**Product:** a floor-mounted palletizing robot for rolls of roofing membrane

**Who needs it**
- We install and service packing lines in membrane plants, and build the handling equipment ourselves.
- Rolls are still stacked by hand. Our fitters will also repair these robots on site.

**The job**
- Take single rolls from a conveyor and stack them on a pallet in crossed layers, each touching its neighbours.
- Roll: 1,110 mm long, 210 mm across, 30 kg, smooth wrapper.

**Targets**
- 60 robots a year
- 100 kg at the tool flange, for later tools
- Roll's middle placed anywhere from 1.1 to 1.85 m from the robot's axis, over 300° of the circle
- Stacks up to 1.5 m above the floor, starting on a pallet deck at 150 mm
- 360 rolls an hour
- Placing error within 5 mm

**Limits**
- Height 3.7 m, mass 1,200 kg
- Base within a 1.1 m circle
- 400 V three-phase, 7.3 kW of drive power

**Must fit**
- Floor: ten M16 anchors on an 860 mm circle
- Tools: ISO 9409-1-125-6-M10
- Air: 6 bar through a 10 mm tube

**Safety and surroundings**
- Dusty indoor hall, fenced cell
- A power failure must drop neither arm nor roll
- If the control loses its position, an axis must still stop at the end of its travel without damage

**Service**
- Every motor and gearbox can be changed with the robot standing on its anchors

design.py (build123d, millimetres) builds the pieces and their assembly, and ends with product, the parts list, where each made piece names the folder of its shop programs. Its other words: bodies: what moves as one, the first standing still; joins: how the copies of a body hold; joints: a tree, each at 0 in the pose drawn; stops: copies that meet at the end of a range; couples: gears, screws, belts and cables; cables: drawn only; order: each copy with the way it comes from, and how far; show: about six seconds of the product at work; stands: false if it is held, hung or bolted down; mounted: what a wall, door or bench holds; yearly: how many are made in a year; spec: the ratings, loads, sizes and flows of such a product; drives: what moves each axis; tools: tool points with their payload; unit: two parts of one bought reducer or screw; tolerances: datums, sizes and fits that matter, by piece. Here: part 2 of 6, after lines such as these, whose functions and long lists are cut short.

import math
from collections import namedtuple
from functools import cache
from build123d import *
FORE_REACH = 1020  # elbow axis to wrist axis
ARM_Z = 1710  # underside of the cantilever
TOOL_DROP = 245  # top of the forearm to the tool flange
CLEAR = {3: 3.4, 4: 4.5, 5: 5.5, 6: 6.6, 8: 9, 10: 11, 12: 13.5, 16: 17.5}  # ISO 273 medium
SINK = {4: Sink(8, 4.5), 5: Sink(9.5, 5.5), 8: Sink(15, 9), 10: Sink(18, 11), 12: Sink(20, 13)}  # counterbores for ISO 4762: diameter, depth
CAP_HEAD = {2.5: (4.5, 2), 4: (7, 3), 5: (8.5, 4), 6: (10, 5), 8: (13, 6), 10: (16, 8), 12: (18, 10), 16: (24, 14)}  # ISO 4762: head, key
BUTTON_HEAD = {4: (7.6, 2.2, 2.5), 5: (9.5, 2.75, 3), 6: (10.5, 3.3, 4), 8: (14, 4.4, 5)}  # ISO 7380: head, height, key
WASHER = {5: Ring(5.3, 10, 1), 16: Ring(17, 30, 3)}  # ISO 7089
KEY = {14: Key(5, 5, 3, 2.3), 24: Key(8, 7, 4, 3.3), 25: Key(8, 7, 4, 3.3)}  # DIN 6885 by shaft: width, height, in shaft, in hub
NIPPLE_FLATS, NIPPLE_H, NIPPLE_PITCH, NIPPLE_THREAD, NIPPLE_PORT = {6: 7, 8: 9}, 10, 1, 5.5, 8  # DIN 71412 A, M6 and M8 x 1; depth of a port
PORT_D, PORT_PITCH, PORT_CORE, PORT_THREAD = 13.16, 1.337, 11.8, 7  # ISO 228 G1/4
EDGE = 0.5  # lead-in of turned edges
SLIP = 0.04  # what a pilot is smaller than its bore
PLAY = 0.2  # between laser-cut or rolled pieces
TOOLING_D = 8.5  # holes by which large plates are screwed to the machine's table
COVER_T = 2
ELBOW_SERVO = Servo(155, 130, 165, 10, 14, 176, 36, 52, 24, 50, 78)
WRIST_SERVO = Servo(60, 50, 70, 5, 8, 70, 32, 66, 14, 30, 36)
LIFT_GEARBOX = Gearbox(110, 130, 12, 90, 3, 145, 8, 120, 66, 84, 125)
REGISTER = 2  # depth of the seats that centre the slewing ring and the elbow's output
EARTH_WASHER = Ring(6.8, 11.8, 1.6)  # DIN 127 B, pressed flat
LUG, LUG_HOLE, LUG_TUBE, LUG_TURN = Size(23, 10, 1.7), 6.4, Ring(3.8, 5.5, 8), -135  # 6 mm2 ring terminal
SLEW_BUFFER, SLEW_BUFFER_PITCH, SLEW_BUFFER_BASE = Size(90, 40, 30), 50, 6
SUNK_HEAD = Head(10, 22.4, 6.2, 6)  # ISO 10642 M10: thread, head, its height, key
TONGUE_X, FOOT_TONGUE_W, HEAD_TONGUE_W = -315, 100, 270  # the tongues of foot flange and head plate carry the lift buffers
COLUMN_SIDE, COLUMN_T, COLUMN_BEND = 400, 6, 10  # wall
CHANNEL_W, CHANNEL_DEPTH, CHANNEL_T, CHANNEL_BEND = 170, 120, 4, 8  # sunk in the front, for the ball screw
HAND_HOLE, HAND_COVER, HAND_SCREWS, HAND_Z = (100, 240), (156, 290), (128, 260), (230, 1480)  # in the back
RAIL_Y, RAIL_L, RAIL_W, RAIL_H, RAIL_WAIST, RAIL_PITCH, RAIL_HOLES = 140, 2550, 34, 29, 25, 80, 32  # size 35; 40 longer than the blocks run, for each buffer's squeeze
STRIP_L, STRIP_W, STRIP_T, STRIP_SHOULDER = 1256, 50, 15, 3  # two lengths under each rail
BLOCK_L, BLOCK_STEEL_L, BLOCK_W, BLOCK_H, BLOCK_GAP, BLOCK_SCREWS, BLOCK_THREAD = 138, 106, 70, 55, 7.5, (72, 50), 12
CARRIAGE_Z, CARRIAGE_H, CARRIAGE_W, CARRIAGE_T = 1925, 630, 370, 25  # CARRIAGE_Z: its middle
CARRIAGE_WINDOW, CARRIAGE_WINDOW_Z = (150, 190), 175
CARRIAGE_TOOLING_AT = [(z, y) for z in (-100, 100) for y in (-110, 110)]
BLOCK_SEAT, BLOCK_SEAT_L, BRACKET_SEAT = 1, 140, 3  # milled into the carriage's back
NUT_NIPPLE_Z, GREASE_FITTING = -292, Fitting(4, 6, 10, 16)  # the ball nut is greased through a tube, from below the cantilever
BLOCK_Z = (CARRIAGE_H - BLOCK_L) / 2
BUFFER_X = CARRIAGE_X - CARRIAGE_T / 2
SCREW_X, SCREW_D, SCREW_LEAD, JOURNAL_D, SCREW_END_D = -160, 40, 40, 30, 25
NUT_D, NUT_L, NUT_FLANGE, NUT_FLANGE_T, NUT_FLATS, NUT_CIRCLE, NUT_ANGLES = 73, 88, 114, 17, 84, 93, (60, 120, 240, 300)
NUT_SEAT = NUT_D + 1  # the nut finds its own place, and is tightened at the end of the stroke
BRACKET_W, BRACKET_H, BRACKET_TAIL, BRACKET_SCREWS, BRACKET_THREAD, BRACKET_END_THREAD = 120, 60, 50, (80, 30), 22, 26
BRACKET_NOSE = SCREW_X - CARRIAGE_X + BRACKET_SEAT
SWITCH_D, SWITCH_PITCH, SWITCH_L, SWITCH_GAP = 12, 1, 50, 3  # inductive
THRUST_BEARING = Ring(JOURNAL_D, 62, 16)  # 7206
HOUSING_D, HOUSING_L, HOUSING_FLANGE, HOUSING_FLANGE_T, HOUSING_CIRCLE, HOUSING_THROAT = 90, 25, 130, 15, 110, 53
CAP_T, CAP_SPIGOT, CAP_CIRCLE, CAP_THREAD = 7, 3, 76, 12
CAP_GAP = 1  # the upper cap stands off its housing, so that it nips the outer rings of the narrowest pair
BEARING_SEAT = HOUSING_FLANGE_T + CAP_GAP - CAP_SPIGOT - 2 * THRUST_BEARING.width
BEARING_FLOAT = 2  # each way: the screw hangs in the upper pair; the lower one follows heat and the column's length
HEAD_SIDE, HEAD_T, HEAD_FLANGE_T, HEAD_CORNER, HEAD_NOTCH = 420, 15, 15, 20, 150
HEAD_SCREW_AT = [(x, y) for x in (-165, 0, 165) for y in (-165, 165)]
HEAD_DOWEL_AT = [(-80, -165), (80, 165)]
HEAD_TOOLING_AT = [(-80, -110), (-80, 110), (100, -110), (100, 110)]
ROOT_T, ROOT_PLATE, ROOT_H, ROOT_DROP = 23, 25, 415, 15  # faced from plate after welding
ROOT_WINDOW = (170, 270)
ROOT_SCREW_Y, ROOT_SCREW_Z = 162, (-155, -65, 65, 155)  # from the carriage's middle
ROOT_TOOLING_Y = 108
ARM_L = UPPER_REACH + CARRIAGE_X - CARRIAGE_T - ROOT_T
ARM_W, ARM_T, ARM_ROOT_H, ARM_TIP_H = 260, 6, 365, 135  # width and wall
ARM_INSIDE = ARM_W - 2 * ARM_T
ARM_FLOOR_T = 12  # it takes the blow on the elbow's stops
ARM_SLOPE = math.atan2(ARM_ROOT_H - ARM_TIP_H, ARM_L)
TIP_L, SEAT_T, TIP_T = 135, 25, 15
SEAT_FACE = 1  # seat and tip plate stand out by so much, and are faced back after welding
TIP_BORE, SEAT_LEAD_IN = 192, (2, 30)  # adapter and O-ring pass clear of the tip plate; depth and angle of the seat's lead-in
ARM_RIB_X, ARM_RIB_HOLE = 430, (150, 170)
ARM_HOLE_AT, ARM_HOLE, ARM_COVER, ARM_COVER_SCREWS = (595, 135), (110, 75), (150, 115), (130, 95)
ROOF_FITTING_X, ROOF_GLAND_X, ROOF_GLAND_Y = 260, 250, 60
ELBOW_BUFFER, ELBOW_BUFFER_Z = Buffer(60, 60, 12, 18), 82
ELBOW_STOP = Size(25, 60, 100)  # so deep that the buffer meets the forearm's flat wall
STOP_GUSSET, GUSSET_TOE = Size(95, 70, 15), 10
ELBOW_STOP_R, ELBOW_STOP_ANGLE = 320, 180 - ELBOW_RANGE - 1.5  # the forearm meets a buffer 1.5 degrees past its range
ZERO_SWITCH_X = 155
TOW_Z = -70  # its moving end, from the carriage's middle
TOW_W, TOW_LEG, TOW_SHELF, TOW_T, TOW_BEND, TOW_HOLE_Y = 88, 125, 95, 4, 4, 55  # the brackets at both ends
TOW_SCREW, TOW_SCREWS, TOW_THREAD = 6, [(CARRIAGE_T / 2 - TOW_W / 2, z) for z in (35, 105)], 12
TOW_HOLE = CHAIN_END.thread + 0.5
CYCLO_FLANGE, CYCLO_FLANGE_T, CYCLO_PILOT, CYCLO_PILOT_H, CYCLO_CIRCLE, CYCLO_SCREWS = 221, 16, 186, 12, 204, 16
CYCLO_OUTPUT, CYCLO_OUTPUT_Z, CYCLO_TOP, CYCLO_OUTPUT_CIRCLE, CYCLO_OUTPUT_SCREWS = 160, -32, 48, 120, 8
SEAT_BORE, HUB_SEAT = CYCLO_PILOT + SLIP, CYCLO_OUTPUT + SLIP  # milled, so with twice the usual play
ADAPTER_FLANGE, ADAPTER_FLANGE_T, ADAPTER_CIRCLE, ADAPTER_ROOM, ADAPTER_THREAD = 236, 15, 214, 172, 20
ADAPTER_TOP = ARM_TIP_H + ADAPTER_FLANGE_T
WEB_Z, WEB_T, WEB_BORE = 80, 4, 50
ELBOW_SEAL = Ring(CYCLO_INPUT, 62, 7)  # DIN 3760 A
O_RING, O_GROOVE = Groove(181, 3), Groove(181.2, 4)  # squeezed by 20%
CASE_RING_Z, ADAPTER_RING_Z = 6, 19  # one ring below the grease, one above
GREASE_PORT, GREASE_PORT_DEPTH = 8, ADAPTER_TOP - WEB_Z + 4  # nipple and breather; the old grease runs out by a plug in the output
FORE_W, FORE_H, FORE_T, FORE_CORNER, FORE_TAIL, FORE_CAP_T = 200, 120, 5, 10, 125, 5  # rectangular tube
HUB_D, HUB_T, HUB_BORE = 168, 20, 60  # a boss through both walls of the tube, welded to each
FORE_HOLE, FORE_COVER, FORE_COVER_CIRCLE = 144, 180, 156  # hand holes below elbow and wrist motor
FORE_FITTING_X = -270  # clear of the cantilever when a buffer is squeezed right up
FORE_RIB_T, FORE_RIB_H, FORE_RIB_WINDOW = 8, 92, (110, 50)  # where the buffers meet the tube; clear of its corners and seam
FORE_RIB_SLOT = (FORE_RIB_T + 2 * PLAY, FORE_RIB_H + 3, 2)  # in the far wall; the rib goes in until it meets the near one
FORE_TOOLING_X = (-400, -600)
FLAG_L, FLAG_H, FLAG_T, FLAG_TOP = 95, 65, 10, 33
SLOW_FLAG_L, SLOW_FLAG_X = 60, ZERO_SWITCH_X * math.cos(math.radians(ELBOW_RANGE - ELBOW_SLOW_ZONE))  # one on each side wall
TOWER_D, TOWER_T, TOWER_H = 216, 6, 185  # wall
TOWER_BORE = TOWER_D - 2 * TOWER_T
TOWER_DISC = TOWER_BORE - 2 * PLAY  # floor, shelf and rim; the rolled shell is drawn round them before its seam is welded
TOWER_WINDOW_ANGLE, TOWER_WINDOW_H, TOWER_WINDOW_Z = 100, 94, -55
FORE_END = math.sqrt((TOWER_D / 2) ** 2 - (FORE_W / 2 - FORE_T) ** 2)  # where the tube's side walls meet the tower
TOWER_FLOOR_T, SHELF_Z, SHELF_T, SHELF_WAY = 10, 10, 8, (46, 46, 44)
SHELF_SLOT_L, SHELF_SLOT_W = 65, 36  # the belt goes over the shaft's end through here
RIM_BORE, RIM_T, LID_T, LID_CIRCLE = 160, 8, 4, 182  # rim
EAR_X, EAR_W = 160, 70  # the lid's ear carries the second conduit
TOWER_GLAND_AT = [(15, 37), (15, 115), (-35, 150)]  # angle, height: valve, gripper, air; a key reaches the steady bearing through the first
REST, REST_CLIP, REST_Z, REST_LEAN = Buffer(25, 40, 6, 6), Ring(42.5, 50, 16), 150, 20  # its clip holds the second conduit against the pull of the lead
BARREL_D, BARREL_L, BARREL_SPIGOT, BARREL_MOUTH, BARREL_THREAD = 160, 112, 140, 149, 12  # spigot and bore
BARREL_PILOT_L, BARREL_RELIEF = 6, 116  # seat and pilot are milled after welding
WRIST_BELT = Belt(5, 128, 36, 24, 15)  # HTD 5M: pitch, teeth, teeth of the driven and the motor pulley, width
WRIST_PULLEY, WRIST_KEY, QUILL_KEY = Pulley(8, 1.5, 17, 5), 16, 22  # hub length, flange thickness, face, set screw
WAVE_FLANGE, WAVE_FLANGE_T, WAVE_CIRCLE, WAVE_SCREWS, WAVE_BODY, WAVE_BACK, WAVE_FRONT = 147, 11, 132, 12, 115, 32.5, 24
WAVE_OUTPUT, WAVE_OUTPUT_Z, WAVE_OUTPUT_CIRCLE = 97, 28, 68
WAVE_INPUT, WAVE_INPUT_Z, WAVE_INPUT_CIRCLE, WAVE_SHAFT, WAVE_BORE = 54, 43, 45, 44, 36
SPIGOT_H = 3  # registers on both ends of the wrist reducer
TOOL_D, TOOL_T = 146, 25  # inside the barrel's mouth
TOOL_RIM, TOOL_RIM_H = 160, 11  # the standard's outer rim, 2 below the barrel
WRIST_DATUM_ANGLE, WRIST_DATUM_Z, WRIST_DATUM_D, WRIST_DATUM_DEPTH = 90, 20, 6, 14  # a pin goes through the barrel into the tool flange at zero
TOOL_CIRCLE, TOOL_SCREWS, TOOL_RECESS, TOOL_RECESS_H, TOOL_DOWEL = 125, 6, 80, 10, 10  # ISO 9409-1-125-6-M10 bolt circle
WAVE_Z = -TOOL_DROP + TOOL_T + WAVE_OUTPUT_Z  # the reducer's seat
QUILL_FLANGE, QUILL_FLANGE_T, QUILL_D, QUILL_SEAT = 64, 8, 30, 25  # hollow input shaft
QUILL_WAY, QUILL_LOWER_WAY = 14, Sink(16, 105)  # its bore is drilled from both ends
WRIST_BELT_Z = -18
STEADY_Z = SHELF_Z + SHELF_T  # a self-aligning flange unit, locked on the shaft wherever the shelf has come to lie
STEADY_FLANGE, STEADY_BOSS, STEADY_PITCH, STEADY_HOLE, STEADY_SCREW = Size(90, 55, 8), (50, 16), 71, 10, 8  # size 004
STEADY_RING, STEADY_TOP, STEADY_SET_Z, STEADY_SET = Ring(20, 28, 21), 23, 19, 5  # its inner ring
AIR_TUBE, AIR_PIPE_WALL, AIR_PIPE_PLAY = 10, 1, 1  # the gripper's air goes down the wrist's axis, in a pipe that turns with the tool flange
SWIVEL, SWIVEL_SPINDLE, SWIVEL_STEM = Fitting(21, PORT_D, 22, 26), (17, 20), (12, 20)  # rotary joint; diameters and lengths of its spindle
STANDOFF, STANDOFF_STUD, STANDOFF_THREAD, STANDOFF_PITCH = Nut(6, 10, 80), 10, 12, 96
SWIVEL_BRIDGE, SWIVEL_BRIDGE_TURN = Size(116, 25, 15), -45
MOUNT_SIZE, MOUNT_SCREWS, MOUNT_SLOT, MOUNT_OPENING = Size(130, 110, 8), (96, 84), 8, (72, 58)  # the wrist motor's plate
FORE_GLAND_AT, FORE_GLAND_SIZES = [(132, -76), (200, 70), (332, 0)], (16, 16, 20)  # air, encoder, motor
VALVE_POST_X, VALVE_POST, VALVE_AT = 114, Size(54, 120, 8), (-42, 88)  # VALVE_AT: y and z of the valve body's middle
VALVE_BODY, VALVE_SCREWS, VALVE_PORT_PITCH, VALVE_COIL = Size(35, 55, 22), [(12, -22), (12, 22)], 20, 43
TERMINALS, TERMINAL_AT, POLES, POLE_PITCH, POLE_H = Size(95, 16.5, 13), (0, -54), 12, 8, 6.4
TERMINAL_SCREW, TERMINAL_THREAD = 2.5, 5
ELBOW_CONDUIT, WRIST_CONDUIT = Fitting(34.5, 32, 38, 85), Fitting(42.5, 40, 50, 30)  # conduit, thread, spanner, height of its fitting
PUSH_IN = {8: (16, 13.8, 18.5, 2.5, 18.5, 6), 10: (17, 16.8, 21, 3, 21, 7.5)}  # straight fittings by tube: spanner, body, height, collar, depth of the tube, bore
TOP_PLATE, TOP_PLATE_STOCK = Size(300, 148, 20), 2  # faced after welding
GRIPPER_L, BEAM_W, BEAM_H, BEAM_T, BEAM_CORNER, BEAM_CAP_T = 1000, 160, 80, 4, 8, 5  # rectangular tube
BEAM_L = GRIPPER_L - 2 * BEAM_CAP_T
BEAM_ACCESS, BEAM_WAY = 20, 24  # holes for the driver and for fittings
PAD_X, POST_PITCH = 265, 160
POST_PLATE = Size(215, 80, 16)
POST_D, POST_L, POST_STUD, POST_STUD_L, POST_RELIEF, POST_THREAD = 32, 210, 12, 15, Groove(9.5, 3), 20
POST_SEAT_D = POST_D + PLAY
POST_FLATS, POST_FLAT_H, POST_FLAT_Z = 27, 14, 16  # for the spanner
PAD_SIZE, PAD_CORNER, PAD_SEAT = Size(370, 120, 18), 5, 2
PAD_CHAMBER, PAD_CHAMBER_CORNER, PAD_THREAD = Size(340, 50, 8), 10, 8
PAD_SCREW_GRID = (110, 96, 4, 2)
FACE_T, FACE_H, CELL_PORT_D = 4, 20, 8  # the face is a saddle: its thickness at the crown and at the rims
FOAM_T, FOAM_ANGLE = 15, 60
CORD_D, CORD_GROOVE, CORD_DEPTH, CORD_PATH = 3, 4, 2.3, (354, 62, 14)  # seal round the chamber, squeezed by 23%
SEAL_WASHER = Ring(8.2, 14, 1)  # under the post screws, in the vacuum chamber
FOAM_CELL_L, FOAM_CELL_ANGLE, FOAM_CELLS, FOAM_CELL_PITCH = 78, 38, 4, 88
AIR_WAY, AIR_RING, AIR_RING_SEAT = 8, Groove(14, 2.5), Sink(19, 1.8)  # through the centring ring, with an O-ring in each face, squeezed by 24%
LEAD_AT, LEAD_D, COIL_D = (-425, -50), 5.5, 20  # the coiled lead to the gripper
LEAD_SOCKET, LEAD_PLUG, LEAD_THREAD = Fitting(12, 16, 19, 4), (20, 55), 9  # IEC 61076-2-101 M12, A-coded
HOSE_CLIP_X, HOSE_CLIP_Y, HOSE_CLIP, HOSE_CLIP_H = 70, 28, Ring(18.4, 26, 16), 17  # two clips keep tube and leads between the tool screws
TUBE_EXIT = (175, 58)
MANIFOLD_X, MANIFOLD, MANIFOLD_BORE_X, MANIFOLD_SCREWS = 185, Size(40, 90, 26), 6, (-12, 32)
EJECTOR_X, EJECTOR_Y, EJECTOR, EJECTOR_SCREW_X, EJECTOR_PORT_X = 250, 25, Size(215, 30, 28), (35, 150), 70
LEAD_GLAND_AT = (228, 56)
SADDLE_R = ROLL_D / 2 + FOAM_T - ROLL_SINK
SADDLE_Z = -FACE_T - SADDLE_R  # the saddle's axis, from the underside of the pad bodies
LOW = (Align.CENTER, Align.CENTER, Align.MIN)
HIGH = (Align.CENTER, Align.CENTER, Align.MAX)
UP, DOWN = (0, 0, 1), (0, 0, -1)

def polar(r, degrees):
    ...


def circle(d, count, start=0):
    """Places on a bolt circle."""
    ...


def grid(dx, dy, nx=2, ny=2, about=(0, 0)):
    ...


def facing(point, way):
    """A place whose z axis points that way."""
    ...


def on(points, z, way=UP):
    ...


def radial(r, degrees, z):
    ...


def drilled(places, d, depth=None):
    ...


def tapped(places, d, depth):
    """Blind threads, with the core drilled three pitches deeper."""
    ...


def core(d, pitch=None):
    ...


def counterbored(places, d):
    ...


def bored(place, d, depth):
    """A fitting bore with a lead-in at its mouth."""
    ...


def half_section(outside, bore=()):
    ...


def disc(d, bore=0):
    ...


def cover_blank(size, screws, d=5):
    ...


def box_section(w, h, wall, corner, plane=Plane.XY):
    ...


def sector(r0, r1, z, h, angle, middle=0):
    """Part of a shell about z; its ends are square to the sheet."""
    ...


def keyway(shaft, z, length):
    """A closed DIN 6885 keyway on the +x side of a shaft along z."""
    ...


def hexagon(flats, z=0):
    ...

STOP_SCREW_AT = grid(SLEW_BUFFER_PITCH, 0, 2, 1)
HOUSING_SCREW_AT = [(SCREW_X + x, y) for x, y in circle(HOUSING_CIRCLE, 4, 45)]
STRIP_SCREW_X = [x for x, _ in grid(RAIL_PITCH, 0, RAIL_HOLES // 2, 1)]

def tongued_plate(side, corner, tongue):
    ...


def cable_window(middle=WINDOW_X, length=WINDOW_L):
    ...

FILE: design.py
def make_rail_strip():
    with BuildPart() as strip:
        Box(STRIP_L, STRIP_W, STRIP_T + STRIP_SHOULDER, align=LOW)
        with Locations((0, RAIL_W / 2, STRIP_T)):  # the rail's seat, with one shoulder
            Box(STRIP_L, STRIP_W, STRIP_SHOULDER, align=(Align.CENTER, Align.MAX, Align.MIN), mode=Mode.SUBTRACT)
        drilled(on([(x, 0) for x in STRIP_SCREW_X], STRIP_T), 8)
    return strip.part


def make_column_cover():
    with BuildPart() as cover:
        extrude(cover_blank(HAND_COVER, HAND_SCREWS), COVER_T)
    return cover.part


def head_flange_blank():
    with BuildSketch() as blank:
        RectangleRounded(HEAD_SIDE, HEAD_SIDE, HEAD_CORNER)
        add(cable_window(), mode=Mode.SUBTRACT)
        with Locations((-COLUMN_SIDE / 2, 0)):  # the ball screw goes in through here
            RectangleRounded(2 * (CHANNEL_DEPTH - 2 * CHANNEL_T), HEAD_NOTCH, 10, mode=Mode.SUBTRACT)
    return blank.sketch


def make_head_flange():
    with BuildPart() as flange:
        extrude(head_flange_blank(), HEAD_FLANGE_T)
        drilled(on(HEAD_SCREW_AT + HEAD_DOWEL_AT, HEAD_FLANGE_T), 10)
    return flange.part


# ================================================================ lift drive
LIFT_GEARBOX_SCREW_AT = [(SCREW_X + x, y) for x, y in circle(LIFT_GEARBOX.circle, 4, 45)]
CAP_SCREW_AT = circle(CAP_CIRCLE, 4)
CAP_OUTSIDE = [(THRUST_BEARING.outside - SLIP, -CAP_SPIGOT, 0), (HOUSING_D - SLIP, 0, CAP_T)]
CAP_BORE = [(HOUSING_THROAT, -CAP_SPIGOT, CAP_T)]


def head_plate_blank(stock=0):
    with BuildSketch() as blank:
        add(tongued_plate(HEAD_SIDE, HEAD_CORNER, HEAD_TONGUE_W))
        with Locations((SCREW_X, 0)):
            Circle(HOUSING_D / 2 - stock, mode=Mode.SUBTRACT)
    return blank.sketch


def make_head_plate():
    """One bore centres the screw's bearing from below and the gearbox from above."""
    with BuildPart() as plate:
        extrude(head_plate_blank(), HEAD_T)
        bored(Pos(SCREW_X, 0, HEAD_T), HOUSING_D, HEAD_T)
        bored(facing((SCREW_X, 0, 0), DOWN), HOUSING_D, HEAD_T)
        drilled(on(HEAD_SCREW_AT, HEAD_T), CLEAR[10])
        drilled(on(HEAD_DOWEL_AT + HOUSING_SCREW_AT + [(BUFFER_X, 0)], HEAD_T), 10)
        drilled(on(LIFT_GEARBOX_SCREW_AT, HEAD_T), LIFT_GEARBOX.screw)
        drilled(on(HEAD_TOOLING_AT, HEAD_T), TOOLING_D)
    return plate.part


FLOAT_ROOM = CAP_GAP + 2 * BEARING_FLOAT  # the lower cap sits on its housing


def housing_steps(deeper):
    """Outside and bore of a housing whose seat is so much deeper than a fixed pair's."""
    end, seat = -HOUSING_L - deeper, BEARING_SEAT - deeper
    return [(HOUSING_D - SLIP, end, 0), (HOUSING_FLANGE, 0, HOUSING_FLANGE_T)], [(HOUSING_THROAT, end, seat),
        (THRUST_BEARING.outside, seat, HOUSING_FLANGE_T)]


def make_floating_housing():
    return make_bearing_housing(FLOAT_ROOM)


def make_bearing_housing(deeper=0):
    with BuildPart() as housing:
        revolve(half_section(*housing_steps(deeper)), Axis.Z)
        drilled(on(circle(HOUSING_CIRCLE, 4, 45), HOUSING_FLANGE_T), CLEAR[10])
        tapped(on(CAP_SCREW_AT, HOUSING_FLANGE_T), 6, CAP_THREAD)
    return housing.part


def make_bearing_cap():
    with BuildPart() as cap:
        revolve(half_section(CAP_OUTSIDE, CAP_BORE), Axis.Z)
        drilled(on(CAP_SCREW_AT, CAP_T), CLEAR[6])
    return cap.part


# ================================================================ carriage: x is up, y across, z from its back to its front
BLOCK_AT = [(z, y) for z in (-BLOCK_Z, BLOCK_Z) for y in (-RAIL_Y, RAIL_Y)]
BLOCK_SCREW_AT = [p for middle in BLOCK_AT for p in grid(*BLOCK_SCREWS, about=middle)]
BRACKET_SCREW_AT = grid(*BRACKET_SCREWS[::-1])
ROOT_SCREW_AT = [(z, side * ROOT_SCREW_Y) for z in ROOT_SCREW_Z for side in (-1, 1)]
ROOT_DOWEL_AT = [(0, -ROOT_SCREW_Y), (0, ROOT_SCREW_Y)]
ROOT_MIDDLE = ARM_Z - ROOT_DROP + ROOT_H / 2 - CARRIAGE_Z
ROOT_TOOLING_AT = grid(ROOT_WINDOW[1] - 60, 2 * ROOT_TOOLING_Y, about=(ROOT_MIDDLE - 10, 0))
NUT_SCREW_AT = [polar(NUT_CIRCLE / 2, a) for a in NUT_ANGLES]
TOW_SCREW_Z = [TOW_Z + z for _, z in TOW_SCREWS]  # in the carriage's far edge


def carriage_blank():
    with BuildSketch() as blank:
        RectangleRounded(CARRIAGE_H, CARRIAGE_W, 8)
        with Locations((-CARRIAGE_WINDOW_Z, 0), (CARRIAGE_WINDOW_Z, 0)):
            RectangleRounded(*CARRIAGE_WINDOW[::-1], 30, mode=Mode.SUBTRACT)
    return blank.sketch


def make_carriage():
    with BuildPart() as plate:
        extrude(carriage_blank(), CARRIAGE_T)
        with GridLocations(CARRIAGE_H - BLOCK_SEAT_L, 0, 2, 1):  # seats of the guide blocks
            Box(BLOCK_SEAT_L, CARRIAGE_W, BLOCK_SEAT, align=LOW, mode=Mode.SUBTRACT)
        Box(BRACKET_H, CARRIAGE_W, BRACKET_SEAT, align=LOW, mode=Mode.SUBTRACT)  # slot that keys the nut bracket
        counterbored(on(BLOCK_SCREW_AT, CARRIAGE_T), 8)
        counterbored(on(BRACKET_SCREW_AT, CARRIAGE_T), 12)
        drilled(on(ROOT_SCREW_AT, CARRIAGE_T), 16)
        drilled(on(ROOT_DOWEL_AT, CARRIAGE_T), 12)
        drilled(on(CARRIAGE_TOOLING_AT, CARRIAGE_T), TOOLING_D)
        drilled(on([(NUT_NIPPLE_Z, 0)], CARRIAGE_T), GREASE_FITTING.thread)
        tapped([facing((z, CARRIAGE_W / 2, CARRIAGE_T / 2), (0, 1, 0)) for z in TOW_SCREW_Z], TOW_SCREW, TOW_THREAD)
    return plate.part


def make_nut_bracket():
    with BuildPart() as bracket:
        with Locations((-BRACKET_NOSE, 0, 0)):
            Box(BRACKET_NOSE + BRACKET_TAIL, BRACKET_W, BRACKET_H - SLIP, align=(Align.MIN, Align.CENTER, Align.CENTER))
        underside = -(BRACKET_H - SLIP) / 2
        bored(facing((0, 0, underside), DOWN), NUT_SEAT, BRACKET_H)
        tapped(on(NUT_SCREW_AT, underside, DOWN), 10, BRACKET_THREAD)
        tapped([facing((-BRACKET_NOSE, y, z), (-1, 0, 0)) for z, y in BRACKET_SCREW_AT], 12, BRACKET_END_THREAD)
    return bracket.part


def make_chain_bracket():
    with BuildPart() as bracket:
        with BuildSketch(Plane.YZ) as angle:
            Polygon((0, 0), (TOW_SHELF, 0), (TOW_SHELF, TOW_T), (TOW_T, TOW_T), (TOW_T, TOW_LEG), (0, TOW_LEG), align=None)
            fillet(angle.vertices().sort_by_distance((TOW_T, TOW_T, 0))[0], TOW_BEND)
            fillet(angle.vertices().sort_by_distance((0, 0, 0))[0], TOW_BEND + TOW_T)
        extrude(amount=TOW_W / 2, both=True)
        drilled(on([(0, TOW_HOLE_Y)], TOW_T), TOW_HOLE)
        drilled([facing((x, 0, z), (0, 1, 0)) for x, z in TOW_SCREWS], CLEAR[TOW_SCREW], TOW_T)
    return bracket.part


# ================================================================ cantilever
ARM_SCREW_AT = grid(*ARM_COVER_SCREWS, about=ARM_HOLE_AT)
ROOF_L = (ARM_L - TIP_L - ARM_T * math.sin(ARM_SLOPE)) / math.cos(ARM_SLOPE)
ROOF_FITTING_AT = ((ROOF_FITTING_X - TIP_L) / math.cos(ARM_SLOPE), 0)
ROOF_GLAND_AT = [((ROOF_GLAND_X - TIP_L) / math.cos(ARM_SLOPE), side * ROOF_GLAND_Y) for side in (-1, 1)]
CYCLO_SCREW_AT = circle(CYCLO_CIRCLE, CYCLO_SCREWS, 180 / CYCLO_SCREWS)
ADAPTER_SCREW_AT = circle(ADAPTER_CIRCLE, 6)
ELBOW_MOTOR_SCREW_AT = circle(ELBOW_SERVO.bolts, 4, 45)
GREASE_PORT_AT = circle(ADAPTER_ROOM, 2, -90)  # beside the motor's flange, down into the room over the reducer
SEAL_Z = WEB_Z + WEB_T
ADAPTER_OUTSIDE = [(CYCLO_PILOT - SLIP, CYCLO_PILOT_H + 1, ARM_TIP_H), (ADAPTER_FLANGE, ARM_TIP_H, ADAPTER_TOP)]
ADAPTER_BORE = [(ADAPTER_ROOM, CYCLO_PILOT_H + 1, WEB_Z), (WEB_BORE, WEB_Z, SEAL_Z), (ELBOW_SEAL.outside, SEAL_Z, SEAL_Z + ELBOW_SEAL.width + 1),
    (ELBOW_SERVO.pilot, SEAL_Z + ELBOW_SEAL.width + 1, ADAPTER_TOP)]


def arm_height(x):
    return ARM_TIP_H + x * math.tan(ARM_SLOPE)


def root_flange_blank():
    with BuildSketch() as blank:
        with Locations((ROOT_MIDDLE, 0)):
            RectangleRounded(ROOT_H, CARRIAGE_W, 8)
        with Locations((ROOT_MIDDLE - 10, 0)):
            RectangleRounded(*ROOT_WINDOW[::-1], 30, mode=Mode.SUBTRACT)
    return blank.sketch


def make_root_flange():
    with BuildPart() as flange:
        extrude(root_flange_blank(), ROOT_T)
        drilled(on(ROOT_SCREW_AT, ROOT_T), CLEAR[16])
        drilled(on(ROOT_DOWEL_AT, ROOT_T), 12)
        drilled(on(ROOT_TOOLING_AT, ROOT_T), TOOLING_D)
    return flange.part


def arm_side_blank():
    with BuildSketch() as blank:
        Polygon((0, 0), (ARM_L, 0), (ARM_L, ARM_ROOT_H), (0, ARM_TIP_H), align=None)
        with Locations(ARM_HOLE_AT):
            RectangleRounded(*ARM_HOLE, 12, mode=Mode.SUBTRACT)
    return blank.sketch


def make_arm_side():
    with BuildPart() as side:
        extrude(arm_side_blank(), ARM_T)
        drilled(on(ARM_SCREW_AT, ARM_T), 5)
    return side.part


def strip_blank(length):
    with BuildSketch() as blank:
        Rectangle(length, ARM_INSIDE, align=(Align.MIN, Align.CENTER))
    return blank.sketch


def make_arm_floor():
    with BuildPart() as floor:
        extrude(strip_blank(ARM_L - TIP_L), ARM_FLOOR_T)
        drilled(on([(ZERO_SWITCH_X - TIP_L, 0)], ARM_FLOOR_T), SWITCH_D)
    return floor.part


def make_arm_roof():
    with BuildPart() as roof:
        extrude(strip_blank(ROOF_L), ARM_T)
        drilled(on([ROOF_FITTING_AT], ARM_T), ELBOW_CONDUIT.thread)
        drilled(on(ROOF_GLAND_AT, ARM_T), 20)
    return roof.part


def arm_rib_blank():
    height = arm_height(ARM_RIB_X) - ARM_T / math.cos(ARM_SLOPE) - ARM_FLOOR_T
    with BuildSketch() as blank:
        add(strip_blank(height))
        with Locations((height / 2, 0)):
            RectangleRounded(*ARM_RIB_HOLE[::-1], 30, mode=Mode.SUBTRACT)
    return blank.sketch


def make_arm_rib():
    with BuildPart() as rib:
        extrude(arm_rib_blank(), ARM_T)
    return rib.part


def tip_wall_blank():
    return strip_blank(arm_height(TIP_L) - SEAT_T + SEAT_FACE)


def make_tip_wall():
    with BuildPart() as wall:
        extrude(tip_wall_blank(), ARM_T)
    return wall.part


def tip_blank(length, bore):
    with BuildSketch() as blank:
        Circle(ARM_INSIDE / 2)
        add(strip_blank(length))
        Circle(bore / 2, mode=Mode.SUBTRACT)
    return blank.sketch


SEAT_FACE_D, TIP_FACE_D = CYCLO_FLANGE + 2, ADAPTER_FLANGE + 2
SEAT_TOOLING_AT = [(TIP_L - 25, side * (ARM_INSIDE / 2 - 25)) for side in (-1, 1)]


def make_elbow_seat():
    with BuildPart() as seat:
        extrude(tip_blank(TIP_L, CYCLO_PILOT), SEAT_T)
        extrude(disc(SEAT_FACE_D), SEAT_FACE, mode=Mode.SUBTRACT)
        bored(facing((0, 0, SEAT_FACE), DOWN), SEAT_BORE, SEAT_T)
        depth, angle = SEAT_LEAD_IN
        with Locations((0, 0, SEAT_T)):  # it eases the adapter's O-ring in
            Cone(SEAT_BORE / 2, SEAT_BORE / 2 + depth * math.tan(math.radians(angle)), depth, align=HIGH, mode=Mode.SUBTRACT)
        drilled(on(CYCLO_SCREW_AT, SEAT_T), 8)
        drilled(on(SEAT_TOOLING_AT, SEAT_T), TOOLING_D)  # they drain the tip, too
    return seat.part


def tip_plate_blank():
    return tip_blank(TIP_L - ARM_T, TIP_BORE)


def make_tip_plate():
    with BuildPart() as plate:
        extrude(tip_plate_blank(), TIP_T)
        drilled(on([(0, 0)], TIP_T), TIP_FACE_D, SEAT_FACE)
        drilled(on(ADAPTER_SCREW_AT, TIP_T), 8)
    return plate.part


def make_arm_nose():
    with BuildPart() as nose:
        add(sector(ARM_INSIDE / 2, ARM_W / 2, ARM_TIP_H / 2, ARM_TIP_H, 180))
    return nose.part


STOP_FACE = facing((ELBOW_STOP.l / 2, 0, -ELBOW_BUFFER_Z), (1, 0, 0))


def make_elbow_stop():
    with BuildPart() as block:
        Box(*ELBOW_STOP, align=HIGH)
        drilled([STOP_FACE], ELBOW_BUFFER.stud)
    return block.part


def stop_gusset_blank():
    length, depth, _ = STOP_GUSSET
    with BuildSketch() as blank:
        Polygon((0, 0), (length, 0), (length, GUSSET_TOE), (GUSSET_TOE, depth), (0, depth), align=None)
    return blank.sketch


def make_stop_gusset():
    with BuildPart() as gusset:
        extrude(stop_gusset_blank(), STOP_GUSSET.h)
    return gusset.part


def make_arm_cover():
    with BuildPart() as cover:
        extrude(cover_blank(ARM_COVER, ARM_COVER_SCREWS), COVER_T)
    return cover.part


def o_ring_groove(z):
    with BuildSketch(Plane.XY.offset(z)) as groove:
        add(disc(CYCLO_PILOT + 2, O_GROOVE.d))
    return groove.sketch


def make_motor_adapter():
    with BuildPart() as adapter:
        revolve(half_section(ADAPTER_OUTSIDE, ADAPTER_BORE), Axis.Z)
        extrude(o_ring_groove(ADAPTER_RING_Z), O_GROOVE.w / 2, both=True, mode=Mode.SUBTRACT)
        drilled(on(ADAPTER_SCREW_AT, ADAPTER_TOP), CLEAR[8], ADAPTER_FLANGE_T)
        tapped(on(ELBOW_MOTOR_SCREW_AT, ADAPTER_TOP), ELBOW_SERVO.screw, ADAPTER_THREAD)
        drilled(on(GREASE_PORT_AT, ADAPTER_TOP), GREASE_PORT, NIPPLE_PORT)
        way = core(GREASE_PORT, NIPPLE_PITCH)
        drilled(on(GREASE_PORT_AT, ADAPTER_TOP), way, GREASE_PORT_DEPTH)
        with Locations(*on(GREASE_PORT_AT, ADAPTER_TOP - GREASE_PORT_DEPTH, DOWN)):
            Cone(way / 2, 0, 0.3 * way, align=LOW, mode=Mode.SUBTRACT)  # the drill's point
    return adapter.part


# ================================================================ forearm and wrist
def belt_centres(belt):
    """The distance between the pulleys at which an endless belt is tight."""
    pitch, teeth, n1, n2, _ = belt
    r1, r2, c = n1 * pitch / math.tau, n2 * pitch / math.tau, teeth * pitch / 2
    for _ in range(20):
        a = math.asin((r1 - r2) / c)
        c = (teeth * pitch - r1 * (math.pi + 2 * a) - r2 * (math.pi - 2 * a)) / (2 * math.cos(a))
    return c


WRIST_MOTOR_X = belt_centres(WRIST_BELT)
HUB_SCREW_AT = circle(CYCLO_OUTPUT_CIRCLE, CYCLO_OUTPUT_SCREWS, 180 / CYCLO_OUTPUT_SCREWS)
HUB_OUTSIDE, HUB_INSIDE = [(HUB_D, -FORE_H, HUB_T)], [(FORE_HOLE, -FORE_H, 0), (HUB_BORE, 0, HUB_T)]
HUB_HOLE = HUB_D + 2 * PLAY
HUB_DOWEL_AT = [(CYCLO_OUTPUT_CIRCLE / 2, 0)]
FORE_HOLE_X = (0, WRIST_MOTOR_X - FORE_REACH)
HUB_COVER_SCREW_AT, FORE_COVER_SCREW_AT = [[(hole + x, y) for x, y in circle(FORE_COVER_CIRCLE, 4, 45)] for hole in FORE_HOLE_X]
HUB_COVER_THREAD = 10
MOUNT_SCREW_AT = grid(*MOUNT_SCREWS, about=(FORE_HOLE_X[1], 0))
FORE_GLANDS = [(x - FORE_REACH, y) for x, y in FORE_GLAND_AT]
WAVE_SCREW_AT = circle(WAVE_CIRCLE, WAVE_SCREWS)
WAVE_OUTPUT_SCREW_AT = circle(WAVE_OUTPUT_CIRCLE, WAVE_SCREWS)
WAVE_INPUT_SCREW_AT = circle(WAVE_INPUT_CIRCLE, 6)
LID_SCREW_AT = circle(LID_CIRCLE, 4, 45)
STEADY_SCREW_AT = circle(STEADY_PITCH, 2, 90)
TERMINAL_SCREW_AT = grid((POLES - 2) * POLE_PITCH, 0, 2, 1, TERMINAL_AT)
BARREL_OUTSIDE = [(BARREL_D, -FORE_H - BARREL_L, -FORE_H), (BARREL_SPIGOT - PLAY, -FORE_H, TOWER_FLOOR_T - FORE_H)]
BARREL_PILOT = WAVE_BODY + SLIP
BARREL_DATUM = radial(BARREL_D / 2, WRIST_DATUM_ANGLE, WRIST_DATUM_Z - TOOL_DROP)
BARREL_BORE = [(BARREL_MOUTH, -FORE_H - BARREL_L, WAVE_Z), (BARREL_PILOT, WAVE_Z, WAVE_Z + BARREL_PILOT_L),
    (BARREL_RELIEF, WAVE_Z + BARREL_PILOT_L, TOWER_FLOOR_T - FORE_H)]
QUILL_Z, QUILL_TOP = WAVE_Z + WAVE_INPUT_Z, STEADY_Z + STEADY_TOP + 2
QUILL_SHOULDER = WRIST_BELT_Z - WRIST_PULLEY.face / 2 - WRIST_PULLEY.flange
QUILL_OUTSIDE = [(QUILL_FLANGE, QUILL_Z - SPIGOT_H, QUILL_Z + QUILL_FLANGE_T), (QUILL_D, QUILL_Z + QUILL_FLANGE_T, QUILL_SHOULDER),
    (QUILL_SEAT, QUILL_SHOULDER, SHELF_Z), (STEADY_RING.bore - SLIP, SHELF_Z, QUILL_TOP)]
QUILL_BORE = [(WAVE_INPUT, QUILL_Z - SPIGOT_H, QUILL_Z)]
QUILL_KEY_Z = WRIST_BELT_Z + 7
STANDOFF_AT = circle(STANDOFF_PITCH, 2, SWIVEL_BRIDGE_TURN)
SWIVEL_Z = STEADY_Z + STANDOFF.h  # underside of its bridge
SWIVEL_MOUTH_Z = -SWIVEL.h - SWIVEL_SPINDLE[1]
TUBE_DEPTH = PUSH_IN[AIR_TUBE][4] - PUSH_IN[AIR_TUBE][3]  # from a fitting's end to the stop of the tube
AIR_PIPE_Z = TOOL_T + PUSH_IN[AIR_TUBE][2] - TUBE_DEPTH  # its foot, over the tool flange's face
AIR_PIPE_L = TOOL_DROP + SWIVEL_Z + SWIVEL_MOUTH_Z + TUBE_DEPTH - AIR_PIPE_PLAY - AIR_PIPE_Z
AIR_PIPE_OUTSIDE = [(AIR_TUBE, 0, AIR_PIPE_L)]

VALVE_SCREW_AT = [(y, VALVE_AT[1] + z) for y, z in VALVE_SCREWS]


def make_forearm_tube():
    with BuildPart() as tube:
        extrude(box_section(FORE_W, FORE_H, FORE_T, FORE_CORNER, Plane.YZ.shift_origin((0, 0, -FORE_H / 2)).offset(FORE_TAIL)),
            -(FORE_TAIL + FORE_REACH - FORE_END))
        drilled(on([(-FORE_REACH, 0)], 0), TOWER_D)  # saddle for the tower
        drilled(on([(0, 0)], 0), HUB_HOLE)
        drilled(on([(FORE_HOLE_X[1], 0)], -FORE_H), FORE_HOLE, FORE_T)
        with BuildSketch(Plane.XZ):
            with Locations((-ELBOW_STOP_R, -FORE_H / 2)):
                RectangleRounded(*FORE_RIB_SLOT)
        extrude(amount=-FORE_W, mode=Mode.SUBTRACT)
        with BuildSketch():  # the wrist motor's pulley goes in here
            with Locations((FORE_HOLE_X[1], 0)):
                SlotOverall(*MOUNT_OPENING)
        extrude(amount=-FORE_T, mode=Mode.SUBTRACT)
        drilled(on([(FORE_FITTING_X, 0)], 0), ELBOW_CONDUIT.thread, FORE_T)
        for point, thread_d in zip(FORE_GLANDS, FORE_GLAND_SIZES):
            drilled(on([point], 0), thread_d, FORE_T)
        drilled(on(MOUNT_SCREW_AT, 0), 5, FORE_T)
        drilled(on(FORE_COVER_SCREW_AT, -FORE_H), 5, FORE_T)
        drilled(on([(x, 0) for x in FORE_TOOLING_X], 0), TOOLING_D)
    return tube.part


def make_forearm_hub():
    """It passes the elbow's moment into top and bottom wall as a pair of forces in their planes."""
    with BuildPart() as hub:
        revolve(half_section(HUB_OUTSIDE, HUB_INSIDE), Axis.Z)
        bored(Pos(0, 0, HUB_T), HUB_SEAT, REGISTER)
        drilled(on(HUB_SCREW_AT, HUB_T), CLEAR[12], HUB_T)
        drilled(on(HUB_DOWEL_AT, HUB_T), 10, HUB_T)
        tapped(on(HUB_COVER_SCREW_AT, -FORE_H, DOWN), 5, HUB_COVER_THREAD)
    return hub.part


def end_cap_blank(w, h, corner):
    with BuildSketch() as blank:
        RectangleRounded(w, h, corner)
    return blank.sketch


def make_forearm_cap():
    with BuildPart() as cap:
        extrude(end_cap_blank(FORE_W, FORE_H, FORE_CORNER), FORE_CAP_T)
    return cap.part


def forearm_rib_blank():
    with BuildSketch() as blank:
        with Locations((FORE_T / 2, 0)):
            Rectangle(FORE_W - FORE_T, FORE_RIB_H)
        RectangleRounded(*FORE_RIB_WINDOW, 20, mode=Mode.SUBTRACT)
    return blank.sketch


def make_forearm_rib():
    with BuildPart() as rib:
        extrude(forearm_rib_blank(), FORE_RIB_T)
    return rib.part


def zero_flag_blank(length=FLAG_L):
    with BuildSketch() as blank:
        Rectangle(length, FLAG_H, align=(Align.MIN, Align.MAX))
        fillet(blank.vertices().group_by(Axis.X)[-1].sort_by(Axis.Y)[0], 15)
    return blank.sketch


def make_zero_flag():
    with BuildPart() as flag:
        extrude(zero_flag_blank(), FLAG_T)
    return flag.part


def slow_flag_blank():
    with BuildSketch() as blank:
        add(zero_flag_blank(SLOW_FLAG_L))
        chamfer(blank.vertices().sort_by_distance((0, 0, 0))[0], FLAG_TOP)  # clear of the reducer's screws
    return blank.sketch


def make_slow_flag():
    with BuildPart() as flag:
        extrude(slow_flag_blank(), FLAG_T)
    return flag.part


def forearm_cover_blank():
    with BuildSketch() as blank:
        Circle(FORE_COVER / 2)
        with PolarLocations(FORE_COVER_CIRCLE / 2, 4, 45):
            Circle(CLEAR[5] / 2, mode=Mode.SUBTRACT)
    return blank.sketch


def make_forearm_cover():
    with BuildPart() as cover:
        extrude(forearm_cover_blank(), COVER_T)
    return cover.part


def make_wrist_tower():
    r = TOWER_D / 2
    with BuildPart() as tower:
        with BuildSketch(Plane.XY.offset(-FORE_H)):
            add(disc(TOWER_D, TOWER_BORE))
        extrude(amount=FORE_H + TOWER_H)
        add(sector(r - 2 * TOWER_T, r + TOWER_T, TOWER_WINDOW_Z, TOWER_WINDOW_H, TOWER_WINDOW_ANGLE), mode=Mode.SUBTRACT)  # for belt and cable
        drilled([radial(r, a, z) for a, z in TOWER_GLAND_AT], 16, 2 * TOWER_T)
        drilled([radial(r, 180, REST_Z)], REST.stud, 2 * TOWER_T)
    return tower.part


def make_tower_floor():
    with BuildPart() as floor:
        extrude(disc(TOWER_DISC, BARREL_SPIGOT), TOWER_FLOOR_T)
    return floor.part


def tower_shelf_blank():
    with BuildSketch() as blank:
        Circle(TOWER_DISC / 2)
        with Locations((SHELF_SLOT_L / 2, 0)):
            SlotCenterToCenter(SHELF_SLOT_L, SHELF_SLOT_W, mode=Mode.SUBTRACT)
        with Locations(SHELF_WAY[:2]):
            Circle(SHELF_WAY[2] / 2, mode=Mode.SUBTRACT)
    return blank.sketch


def make_tower_shelf():
    with BuildPart() as shelf:
        extrude(tower_shelf_blank(), SHELF_T)
        drilled(on(STEADY_SCREW_AT, SHELF_T), STEADY_SCREW)
        drilled(on(STANDOFF_AT, SHELF_T), STANDOFF.d)
        tapped(on(TERMINAL_SCREW_AT, SHELF_T), TERMINAL_SCREW, TERMINAL_THREAD)
    return shelf.part


def make_tower_rim():
    with BuildPart() as rim:
        extrude(disc(TOWER_DISC, RIM_BORE), RIM_T)
        drilled(on(LID_SCREW_AT, RIM_T), 6)
    return rim.part


def tower_lid_blank():
    with BuildSketch() as blank:
        Circle(TOWER_D / 2)
        with Locations((EAR_X / 2, 0)):
            SlotCenterToCenter(EAR_X, EAR_W)
        with Locations((EAR_X, 0)):
            Circle(WRIST_CONDUIT.thread / 2 + 0.25, mode=Mode.SUBTRACT)
        with Locations(*LID_SCREW_AT):
            Circle(CLEAR[6] / 2, mode=Mode.SUBTRACT)
    return blank.sketch


def make_tower_lid():
    with BuildPart() as lid:
        extrude(tower_lid_blank(), LID_T)
    return lid.part


def make_wrist_barrel():
    with BuildPart() as barrel:
        revolve(half_section(BARREL_OUTSIDE, BARREL_BORE), Axis.Z)
        tapped(on(WAVE_SCREW_AT, WAVE_Z, DOWN), 5, BARREL_THREAD)
        drilled([BARREL_DATUM], WRIST_DATUM_D, BARREL_D - BARREL_MOUTH)
    return barrel.part


def make_wrist_shaft():
    with BuildPart() as shaft:
        revolve(half_section(QUILL_OUTSIDE, QUILL_BORE), Axis.Z)
        Hole(QUILL_WAY / 2)
        drilled(on([(0, 0)], QUILL_Z, DOWN), *QUILL_LOWER_WAY)
        drilled(on(WAVE_INPUT_SCREW_AT, QUILL_Z), CLEAR[4], QUILL_FLANGE_T)
        keyway(QUILL_SEAT, QUILL_KEY_Z, QUILL_KEY)
    return shaft.part


def make_air_pipe():
    with BuildPart() as pipe:
        revolve(half_section(AIR_PIPE_OUTSIDE), Axis.Z)
        Hole(AIR_TUBE / 2 - AIR_PIPE_WALL)
    return pipe.part


def make_swivel_bridge():
    with BuildPart() as bridge:
        Box(*SWIVEL_BRIDGE, align=LOW)
        drilled(on([(0, 0)], SWIVEL_BRIDGE.h), PORT_D)
        drilled(on(circle(STANDOFF_PITCH, 2), SWIVEL_BRIDGE.h), CLEAR[STANDOFF.d])
    return bridge.part


def wrist_motor_plate_blank(stock=0):
    with BuildSketch() as blank:
        RectangleRounded(MOUNT_SIZE.l, MOUNT_SIZE.w, 8)
        Circle(WRIST_SERVO.pilot / 2 - stock, mode=Mode.SUBTRACT)
        with Locations(*grid(*MOUNT_SCREWS)):
            SlotCenterToCenter(MOUNT_SLOT, CLEAR[5] + 0.5, mode=Mode.SUBTRACT)
    return blank.sketch


def make_wrist_motor_plate():
    with BuildPart() as plate:
        extrude(wrist_motor_plate_blank(), MOUNT_SIZE.h)
        bored(Pos(0, 0, MOUNT_SIZE.h), WRIST_SERVO.pilot, MOUNT_SIZE.h)
        drilled(on(circle(WRIST_SERVO.bolts, 4, 45), MOUNT_SIZE.h), WRIST_SERVO.screw)
    return plate.part


def valve_post_blank():
    with BuildSketch() as blank:
        Rectangle(VALVE_POST.l, VALVE_POST.w, align=(Align.CENTER, Align.MIN))
        fillet(blank.vertices().group_by(Axis.Y)[-1], 6)
    return blank.sketch


def make_valve_post():
    with BuildPart() as post:
        extrude(valve_post_blank(), VALVE_POST.h)
        drilled(on(VALVE_SCREW_AT, VALVE_POST.h), 4)
    return post.part


# ================================================================ gripper
TOOL_SCREW_AT = circle(TOOL_CIRCLE, TOOL_SCREWS)
TOOL_DOWEL_AT = [polar(TOOL_CIRCLE / 2, 30)]
TOOL_OUTSIDE = [(TOOL_RIM, 0, TOOL_RIM_H), (TOOL_D, TOOL_RIM_H, TOOL_T + SPIGOT_H)]
TOOL_INSIDE = [(TOOL_RECESS, 0, TOOL_RECESS_H), (PORT_CORE, TOOL_RECESS_H, TOOL_T), (WAVE_OUTPUT, TOOL_T, TOOL_T + SPIGOT_H)]
TOOL_DATUM = radial(TOOL_D / 2, WRIST_DATUM_ANGLE, WRIST_DATUM_Z)
CENTRING_H = TOOL_RECESS_H - 0.1  # each way
CENTRING_OUTSIDE = [(TOOL_RECESS - SLIP, -CENTRING_H, CENTRING_H)]
AIR_RING_Z = CENTRING_H - AIR_RING_SEAT.depth
POST_OUTSIDE = [(POST_D, 0, POST_L), (POST_STUD, POST_L, POST_L + POST_STUD_L)]
POST_X = (-POST_PITCH / 2, POST_PITCH / 2)
PAD_SCREW_AT = grid(*PAD_SCREW_GRID)
FOAM_CELL_AT = grid(FOAM_CELL_PITCH, 0, FOAM_CELLS, 1)
MANIFOLD_SCREW_AT = [(MANIFOLD_SCREWS[0], side * MANIFOLD_SCREWS[1]) for side in (-1, 1)]
EJECTOR_SCREW_AT = [(EJECTOR_X + x, side * EJECTOR_Y) for x in EJECTOR_SCREW_X for side in (-1, 1)]
HOSE_CLIP_AT = [(side * HOSE_CLIP_X, HOSE_CLIP_Y) for side in (-1, 1)]
BEAM_SCREW_AT = EJECTOR_SCREW_AT + [(MANIFOLD_X + x, y) for x, y in MANIFOLD_SCREW_AT]
BEAM_WAY_AT = [(MANIFOLD_X + MANIFOLD_BORE_X, 0)] + [(EJECTOR_X + EJECTOR_PORT_X, side * EJECTOR_Y) for side in (-1, 1)]
LEAD_GLANDS = [(LEAD_GLAND_AT[0], side * LEAD_GLAND_AT[1]) for side in (-1, 1)]
TUBE_EXITS = [(side * TUBE_EXIT[0], TUBE_EXIT[1]) for side in (-1, 1)]
PORT_DEPTH, PORT_CORE_DEPTH = 9, 13


def make_tool_flange():
    with BuildPart() as flange:
        revolve(half_section(TOOL_OUTSIDE, TOOL_INSIDE), Axis.Z)
        Hole(PORT_D / 2)
        with Locations(*on(WAVE_OUTPUT_SCREW_AT, TOOL_RECESS_H, DOWN)):
            Hole(CLEAR[5] / 2)
            Cylinder(SINK[5].d / 2, SINK[5].depth, align=HIGH, mode=Mode.SUBTRACT)
        drilled(on(TOOL_SCREW_AT + TOOL_DOWEL_AT, 0), 10)
        drilled([TOOL_DATUM], WRIST_DATUM_D, WRIST_DATUM_DEPTH)
    return flange.part


def make_centring_ring():
    with BuildPart() as ring:
        revolve(half_section(CENTRING_OUTSIDE), Axis.Z)
        with Locations(Pos(0, 0, CENTRING_H), facing((0, 0, -CENTRING_H), DOWN)):
            CounterBoreHole(AIR_WAY / 2, AIR_RING_SEAT.d / 2, AIR_RING_SEAT.depth)
    return ring.part


def gripper_plate_blank():
    return end_cap_blank(TOP_PLATE.l, TOP_PLATE.w, 10)


def make_gripper_plate():
    with BuildPart() as plate:
        extrude(gripper_plate_blank(), TOP_PLATE.h)
        bored(Pos(0, 0, TOP_PLATE.h), TOOL_RECESS, TOOL_RECESS_H)
        drilled(on(TOOL_SCREW_AT, TOP_PLATE.h), CLEAR[10])
        drilled(on(TOOL_DOWEL_AT, TOP_PLATE.h), TOOL_DOWEL)
        drilled(on([(0, 0)], TOP_PLATE.h), PORT_D)
    return plate.part


def make_gripper_beam():
    with BuildPart() as beam:
        extrude(box_section(BEAM_W, BEAM_H, BEAM_T, BEAM_CORNER, Plane.YZ.shift_origin((0, 0, -BEAM_H / 2))), BEAM_L / 2, both=True)
        drilled(on(TOOL_SCREW_AT, 0), CLEAR[10], BEAM_T)
        drilled(on(TOOL_SCREW_AT, -BEAM_H), BEAM_ACCESS, BEAM_T)
        drilled(on(BEAM_SCREW_AT, 0), 4, BEAM_T)
        drilled(on(BEAM_WAY_AT, 0), BEAM_WAY, BEAM_T)
        drilled(on([(0, 0)], 0), BEAM_WAY)  # for the feed fitting and its key
        drilled(on(HOSE_CLIP_AT, -BEAM_H), CLEAR[4], BEAM_T)
        drilled(on([LEAD_AT], 0), LEAD_SOCKET.thread, BEAM_T)
        drilled(on(LEAD_GLANDS, 0), 12, BEAM_T)
        drilled(on(TUBE_EXITS, -BEAM_H), 16, BEAM_T)
    return beam.part


def post_plate_blank():
    return end_cap_blank(POST_PLATE.l, POST_PLATE.w, 8)


def make_post_plate():
    with BuildPart() as plate:
        extrude(post_plate_blank(), POST_PLATE.h)
        drilled(on([(x, 0) for x in POST_X], POST_PLATE.h), POST_STUD)
    return plate.part


def make_pad_post():
    with BuildPart() as post:
        revolve(half_section(POST_OUTSIDE), Axis.Z)
        with BuildSketch(Plane.XY.offset(POST_L)):  # thread relief
            add(disc(POST_STUD + 1, POST_RELIEF.d))
        extrude(amount=POST_RELIEF.w, mode=Mode.SUBTRACT)
        with Locations(*[(0, side * (POST_FLATS + POST_D) / 2, POST_L - POST_FLAT_Z) for side in (-1, 1)]):
            Box(POST_D, POST_D, POST_FLAT_H, mode=Mode.SUBTRACT)
        tapped(on([(0, 0)], 0, DOWN), 8, POST_THREAD)
    return post.part


def make_pad_body():
    with BuildPart() as body:
        extrude(end_cap_blank(PAD_SIZE.l, PAD_SIZE.w, PAD_CORNER), PAD_SIZE.h)
        extrude(end_cap_blank(PAD_CHAMBER.l, PAD_CHAMBER.w, PAD_CHAMBER_CORNER), PAD_CHAMBER.h, mode=Mode.SUBTRACT)
        length, width, corner = CORD_PATH
        extrude(box_section(length + CORD_GROOVE, width + CORD_GROOVE, CORD_GROOVE, corner + CORD_GROOVE / 2), CORD_DEPTH, UP, mode=Mode.SUBTRACT)
        with Locations(*[(x, 0, PAD_SIZE.h) for x in POST_X]):
            CounterBoreHole(CLEAR[8] / 2, POST_SEAT_D / 2, PAD_SEAT)
        drilled(on([(0, 0)], PAD_SIZE.h), PORT_D)
        counterbored(on(PAD_SCREW_AT, PAD_SIZE.h), 4)
    return body.part


def make_pad_face():
    """A saddle under z = 0, which cradles the roll so that it can't roll off the cells."""
    with BuildPart() as face:
        extrude(end_cap_blank(PAD_SIZE.l, PAD_SIZE.w, PAD_CORNER), -FACE_H)
        with BuildSketch(Plane.YZ):
            with Locations((0, SADDLE_Z)):
                Circle(SADDLE_R)
        extrude(amount=PAD_SIZE.l, both=True, mode=Mode.SUBTRACT)
        drilled(on(FOAM_CELL_AT, 0), CELL_PORT_D)  # so wide that cells, chamber and vacuum switch have one pressure
        tapped(on(PAD_SCREW_AT, 0), 4, PAD_THREAD)
    return face.part


def make_pad_foam():
    """Curved about z, as it lies in the saddle."""
    with BuildPart() as foam:
        add(sector(SADDLE_R - FOAM_T, SADDLE_R, 0, PAD_SIZE.l, FOAM_ANGLE))
        for along_pad, _ in FOAM_CELL_AT:
            add(sector(SADDLE_R - 2 * FOAM_T, SADDLE_R + FOAM_T, along_pad, FOAM_CELL_L, FOAM_CELL_ANGLE), mode=Mode.SUBTRACT)
    return foam.part


MANIFOLD_GALLERY_D, MANIFOLD_GALLERY_L = 8, MANIFOLD.w / 2 + EJECTOR_Y + 4


def make_air_manifold():
    l, w, h = MANIFOLD
    inlet, plug = facing((MANIFOLD_BORE_X, 0, 0), DOWN), facing((MANIFOLD_BORE_X, w / 2, h / 2), (0, 1, 0))
    outlets = [facing((l / 2, side * EJECTOR_Y, h / 2), (1, 0, 0)) for side in (-1, 1)]
    with BuildPart() as block:
        Box(l, w, h, align=LOW)
        drilled([inlet, plug, *outlets], PORT_D, PORT_DEPTH)
        drilled([inlet, plug, *outlets], PORT_CORE, PORT_CORE_DEPTH)
        drilled([plug], MANIFOLD_GALLERY_D, MANIFOLD_GALLERY_L)
        drilled(on(MANIFOLD_SCREW_AT, h), CLEAR[4])
    return block.part


# ================================================================ bought parts, to their catalogue sizes
@cache
def make_cap_screw(d, length):
    head, key = CAP_HEAD[d]
    with BuildPart() as screw:
        revolve(half_section([(d, -length, 0), (head, 0, d)]), Axis.Z)
        extrude(hexagon(key, d), -0.55 * d, mode=Mode.SUBTRACT)
    return screw.part


@cache
def make_button_screw(d, length):
    head, height, key = BUTTON_HEAD[d]
    with BuildPart() as screw:
        with BuildSketch(Plane.XZ):
            Polygon((0, -length), (d / 2 - EDGE, -length), (d / 2, EDGE - length), (d / 2, 0), (head / 2, 0), (head / 2, 0.15 * height),
                (0.42 * head, 0.55 * height), (0.22 * head, height), (0, height), align=None)
        revolve(axis=Axis.Z)
        extrude(hexagon(key, height), -0.6 * height, mode=Mode.SUBTRACT)
    return screw.part


def make_sunk_screw(length):
    d, head, height, key = SUNK_HEAD
    with BuildPart() as screw:
        with BuildSketch(Plane.XZ):
            Polygon((0, -length), (d / 2 - EDGE, -length), (d / 2, EDGE - length), (d / 2, -height), (head / 2, 0), (0, 0), align=None)
        revolve(axis=Axis.Z)
        extrude(hexagon(key), -0.6 * height, mode=Mode.SUBTRACT)
    return screw.part


@cache
def make_set_screw(d, length):
    with BuildPart() as screw:
        revolve(half_section([(d, -length, 0)]), Axis.Z)
        extrude(hexagon(d / 2), -0.4 * length, mode=Mode.SUBTRACT)
    return screw.part


def make_hex_bolt(d, length, flats, height):
    with BuildPart() as bolt:
        revolve(half_section([(d, -length, 0)]), Axis.Z)
        extrude(hexagon(flats), height)
    return bolt.part


def make_nut(d, flats, height):
    with BuildPart() as nut:
        extrude(hexagon(flats), height)
        Hole(d / 2)
    return nut.part


@cache
def make_washer(d):
    with BuildPart() as washer:
        extrude(disc(WASHER[d].outside, WASHER[d].bore), WASHER[d].width)
    return washer.part


def make_earth_washer():
    bore, outside, thickness = EARTH_WASHER
    with BuildPart() as washer:
        extrude(disc(outside, bore), thickness)
        with Locations(Location((outside / 2, 0, thickness / 2), (30, 0, 0))):  # the slanting split
            Box(outside / 2, 0.4, 4 * thickness, mode=Mode.SUBTRACT)
    return washer.part


LUG_END = (LUG.l - LUG.w / 2, 0, LUG_TUBE.outside / 2)  # where the wire goes in


def make_earth_lug():
    with BuildPart() as lug:
        with BuildSketch():
            with Locations((LUG.w / 4, 0)):
                SlotCenterToCenter(LUG.w / 2, LUG.w)
            with Locations((LUG.w, 0)):
                Rectangle(LUG.w / 2, LUG_TUBE.bore)
            Circle(LUG_HOLE / 2, mode=Mode.SUBTRACT)
        extrude(amount=LUG.h)
        with Locations(facing(LUG_END, (1, 0, 0))):
            Cylinder(LUG_TUBE.outside / 2 - 0.02, LUG_TUBE.width, align=HIGH)
            Hole(LUG_TUBE.bore / 2, LUG_TUBE.width - 1)
    return lug.part


def make_seal_washer():
    with BuildPart() as washer:
        extrude(disc(SEAL_WASHER.outside, SEAL_WASHER.bore), SEAL_WASHER.width)
    return washer.part


@cache
def make_dowel(d, length):
    with BuildPart() as pin:
        Cylinder(d / 2, length, align=LOW)
        chamfer(pin.edges().filter_by(GeomType.CIRCLE), 1)
    return pin.part


@cache
def make_key(shaft, length):
    width, height = KEY[shaft][:2]
    with BuildPart() as key:
        with BuildSketch():
            SlotOverall(length, width)
        extrude(amount=height)
        chamfer(key.faces().sort_by(Axis.Z)[0].edges() + key.faces().sort_by(Axis.Z)[-1].edges(), 0.3)
    return key.part


@cache
def make_buffer(d, height, stud, stud_length):
    with BuildPart() as buffer:
        Cylinder(d / 2, height, align=LOW)
        fillet(buffer.edges().group_by(Axis.Z)[-1], d / 10)
        Cylinder(stud / 2, stud_length, align=HIGH)
    return buffer.part


def make_slew_buffer():
    with BuildPart() as buffer:
        Box(*SLEW_BUFFER, align=LOW)
        fillet(buffer.edges().group_by(Axis.Z)[-1], 3)
        with Locations(*on(STOP_SCREW_AT, SLEW_BUFFER.h)):
            CounterBoreHole(CLEAR[6] / 2, CAP_HEAD[6][0] / 2 + 0.5, SLEW_BUFFER.h - SLEW_BUFFER_BASE)
    return buffer.part


def make_bearing_ring(size, outer):
    """One ring of a ball bearing; the inner one carries the row of balls."""
    bore, outside, width = size
    race, ball, wall = (bore + outside) / 4, (outside - bore) / 7, (outside - bore) / 3.5
    with BuildPart() as ring:
        extrude(disc(outside, outside - wall) if outer else disc(bore + wall, bore), width)
        with Locations((0, 0, width / 2)):
            Torus(race, ball + 0.05 * outer, mode=Mode.SUBTRACT if outer else Mode.ADD)
    return ring.part


STEADY_RACE, STEADY_BALL = 17, 3.5


def make_steady_bearing():
    length, width, flange = STEADY_FLANGE
    with BuildPart() as housing:
        with BuildSketch():
            Circle(width / 2)
            with Locations(*STEADY_SCREW_AT):
                Circle((length - STEADY_PITCH) / 2)
            make_hull()
        extrude(amount=flange)
        Cylinder(STEADY_BOSS[0] / 2, STEADY_BOSS[1], align=LOW)
        Hole(STEADY_RACE + 1)
        with Locations((0, 0, flange)):
            Torus(STEADY_RACE, STEADY_BALL + 0.05, mode=Mode.SUBTRACT)
        drilled(on(STEADY_SCREW_AT, 0), STEADY_HOLE)
    return housing.part
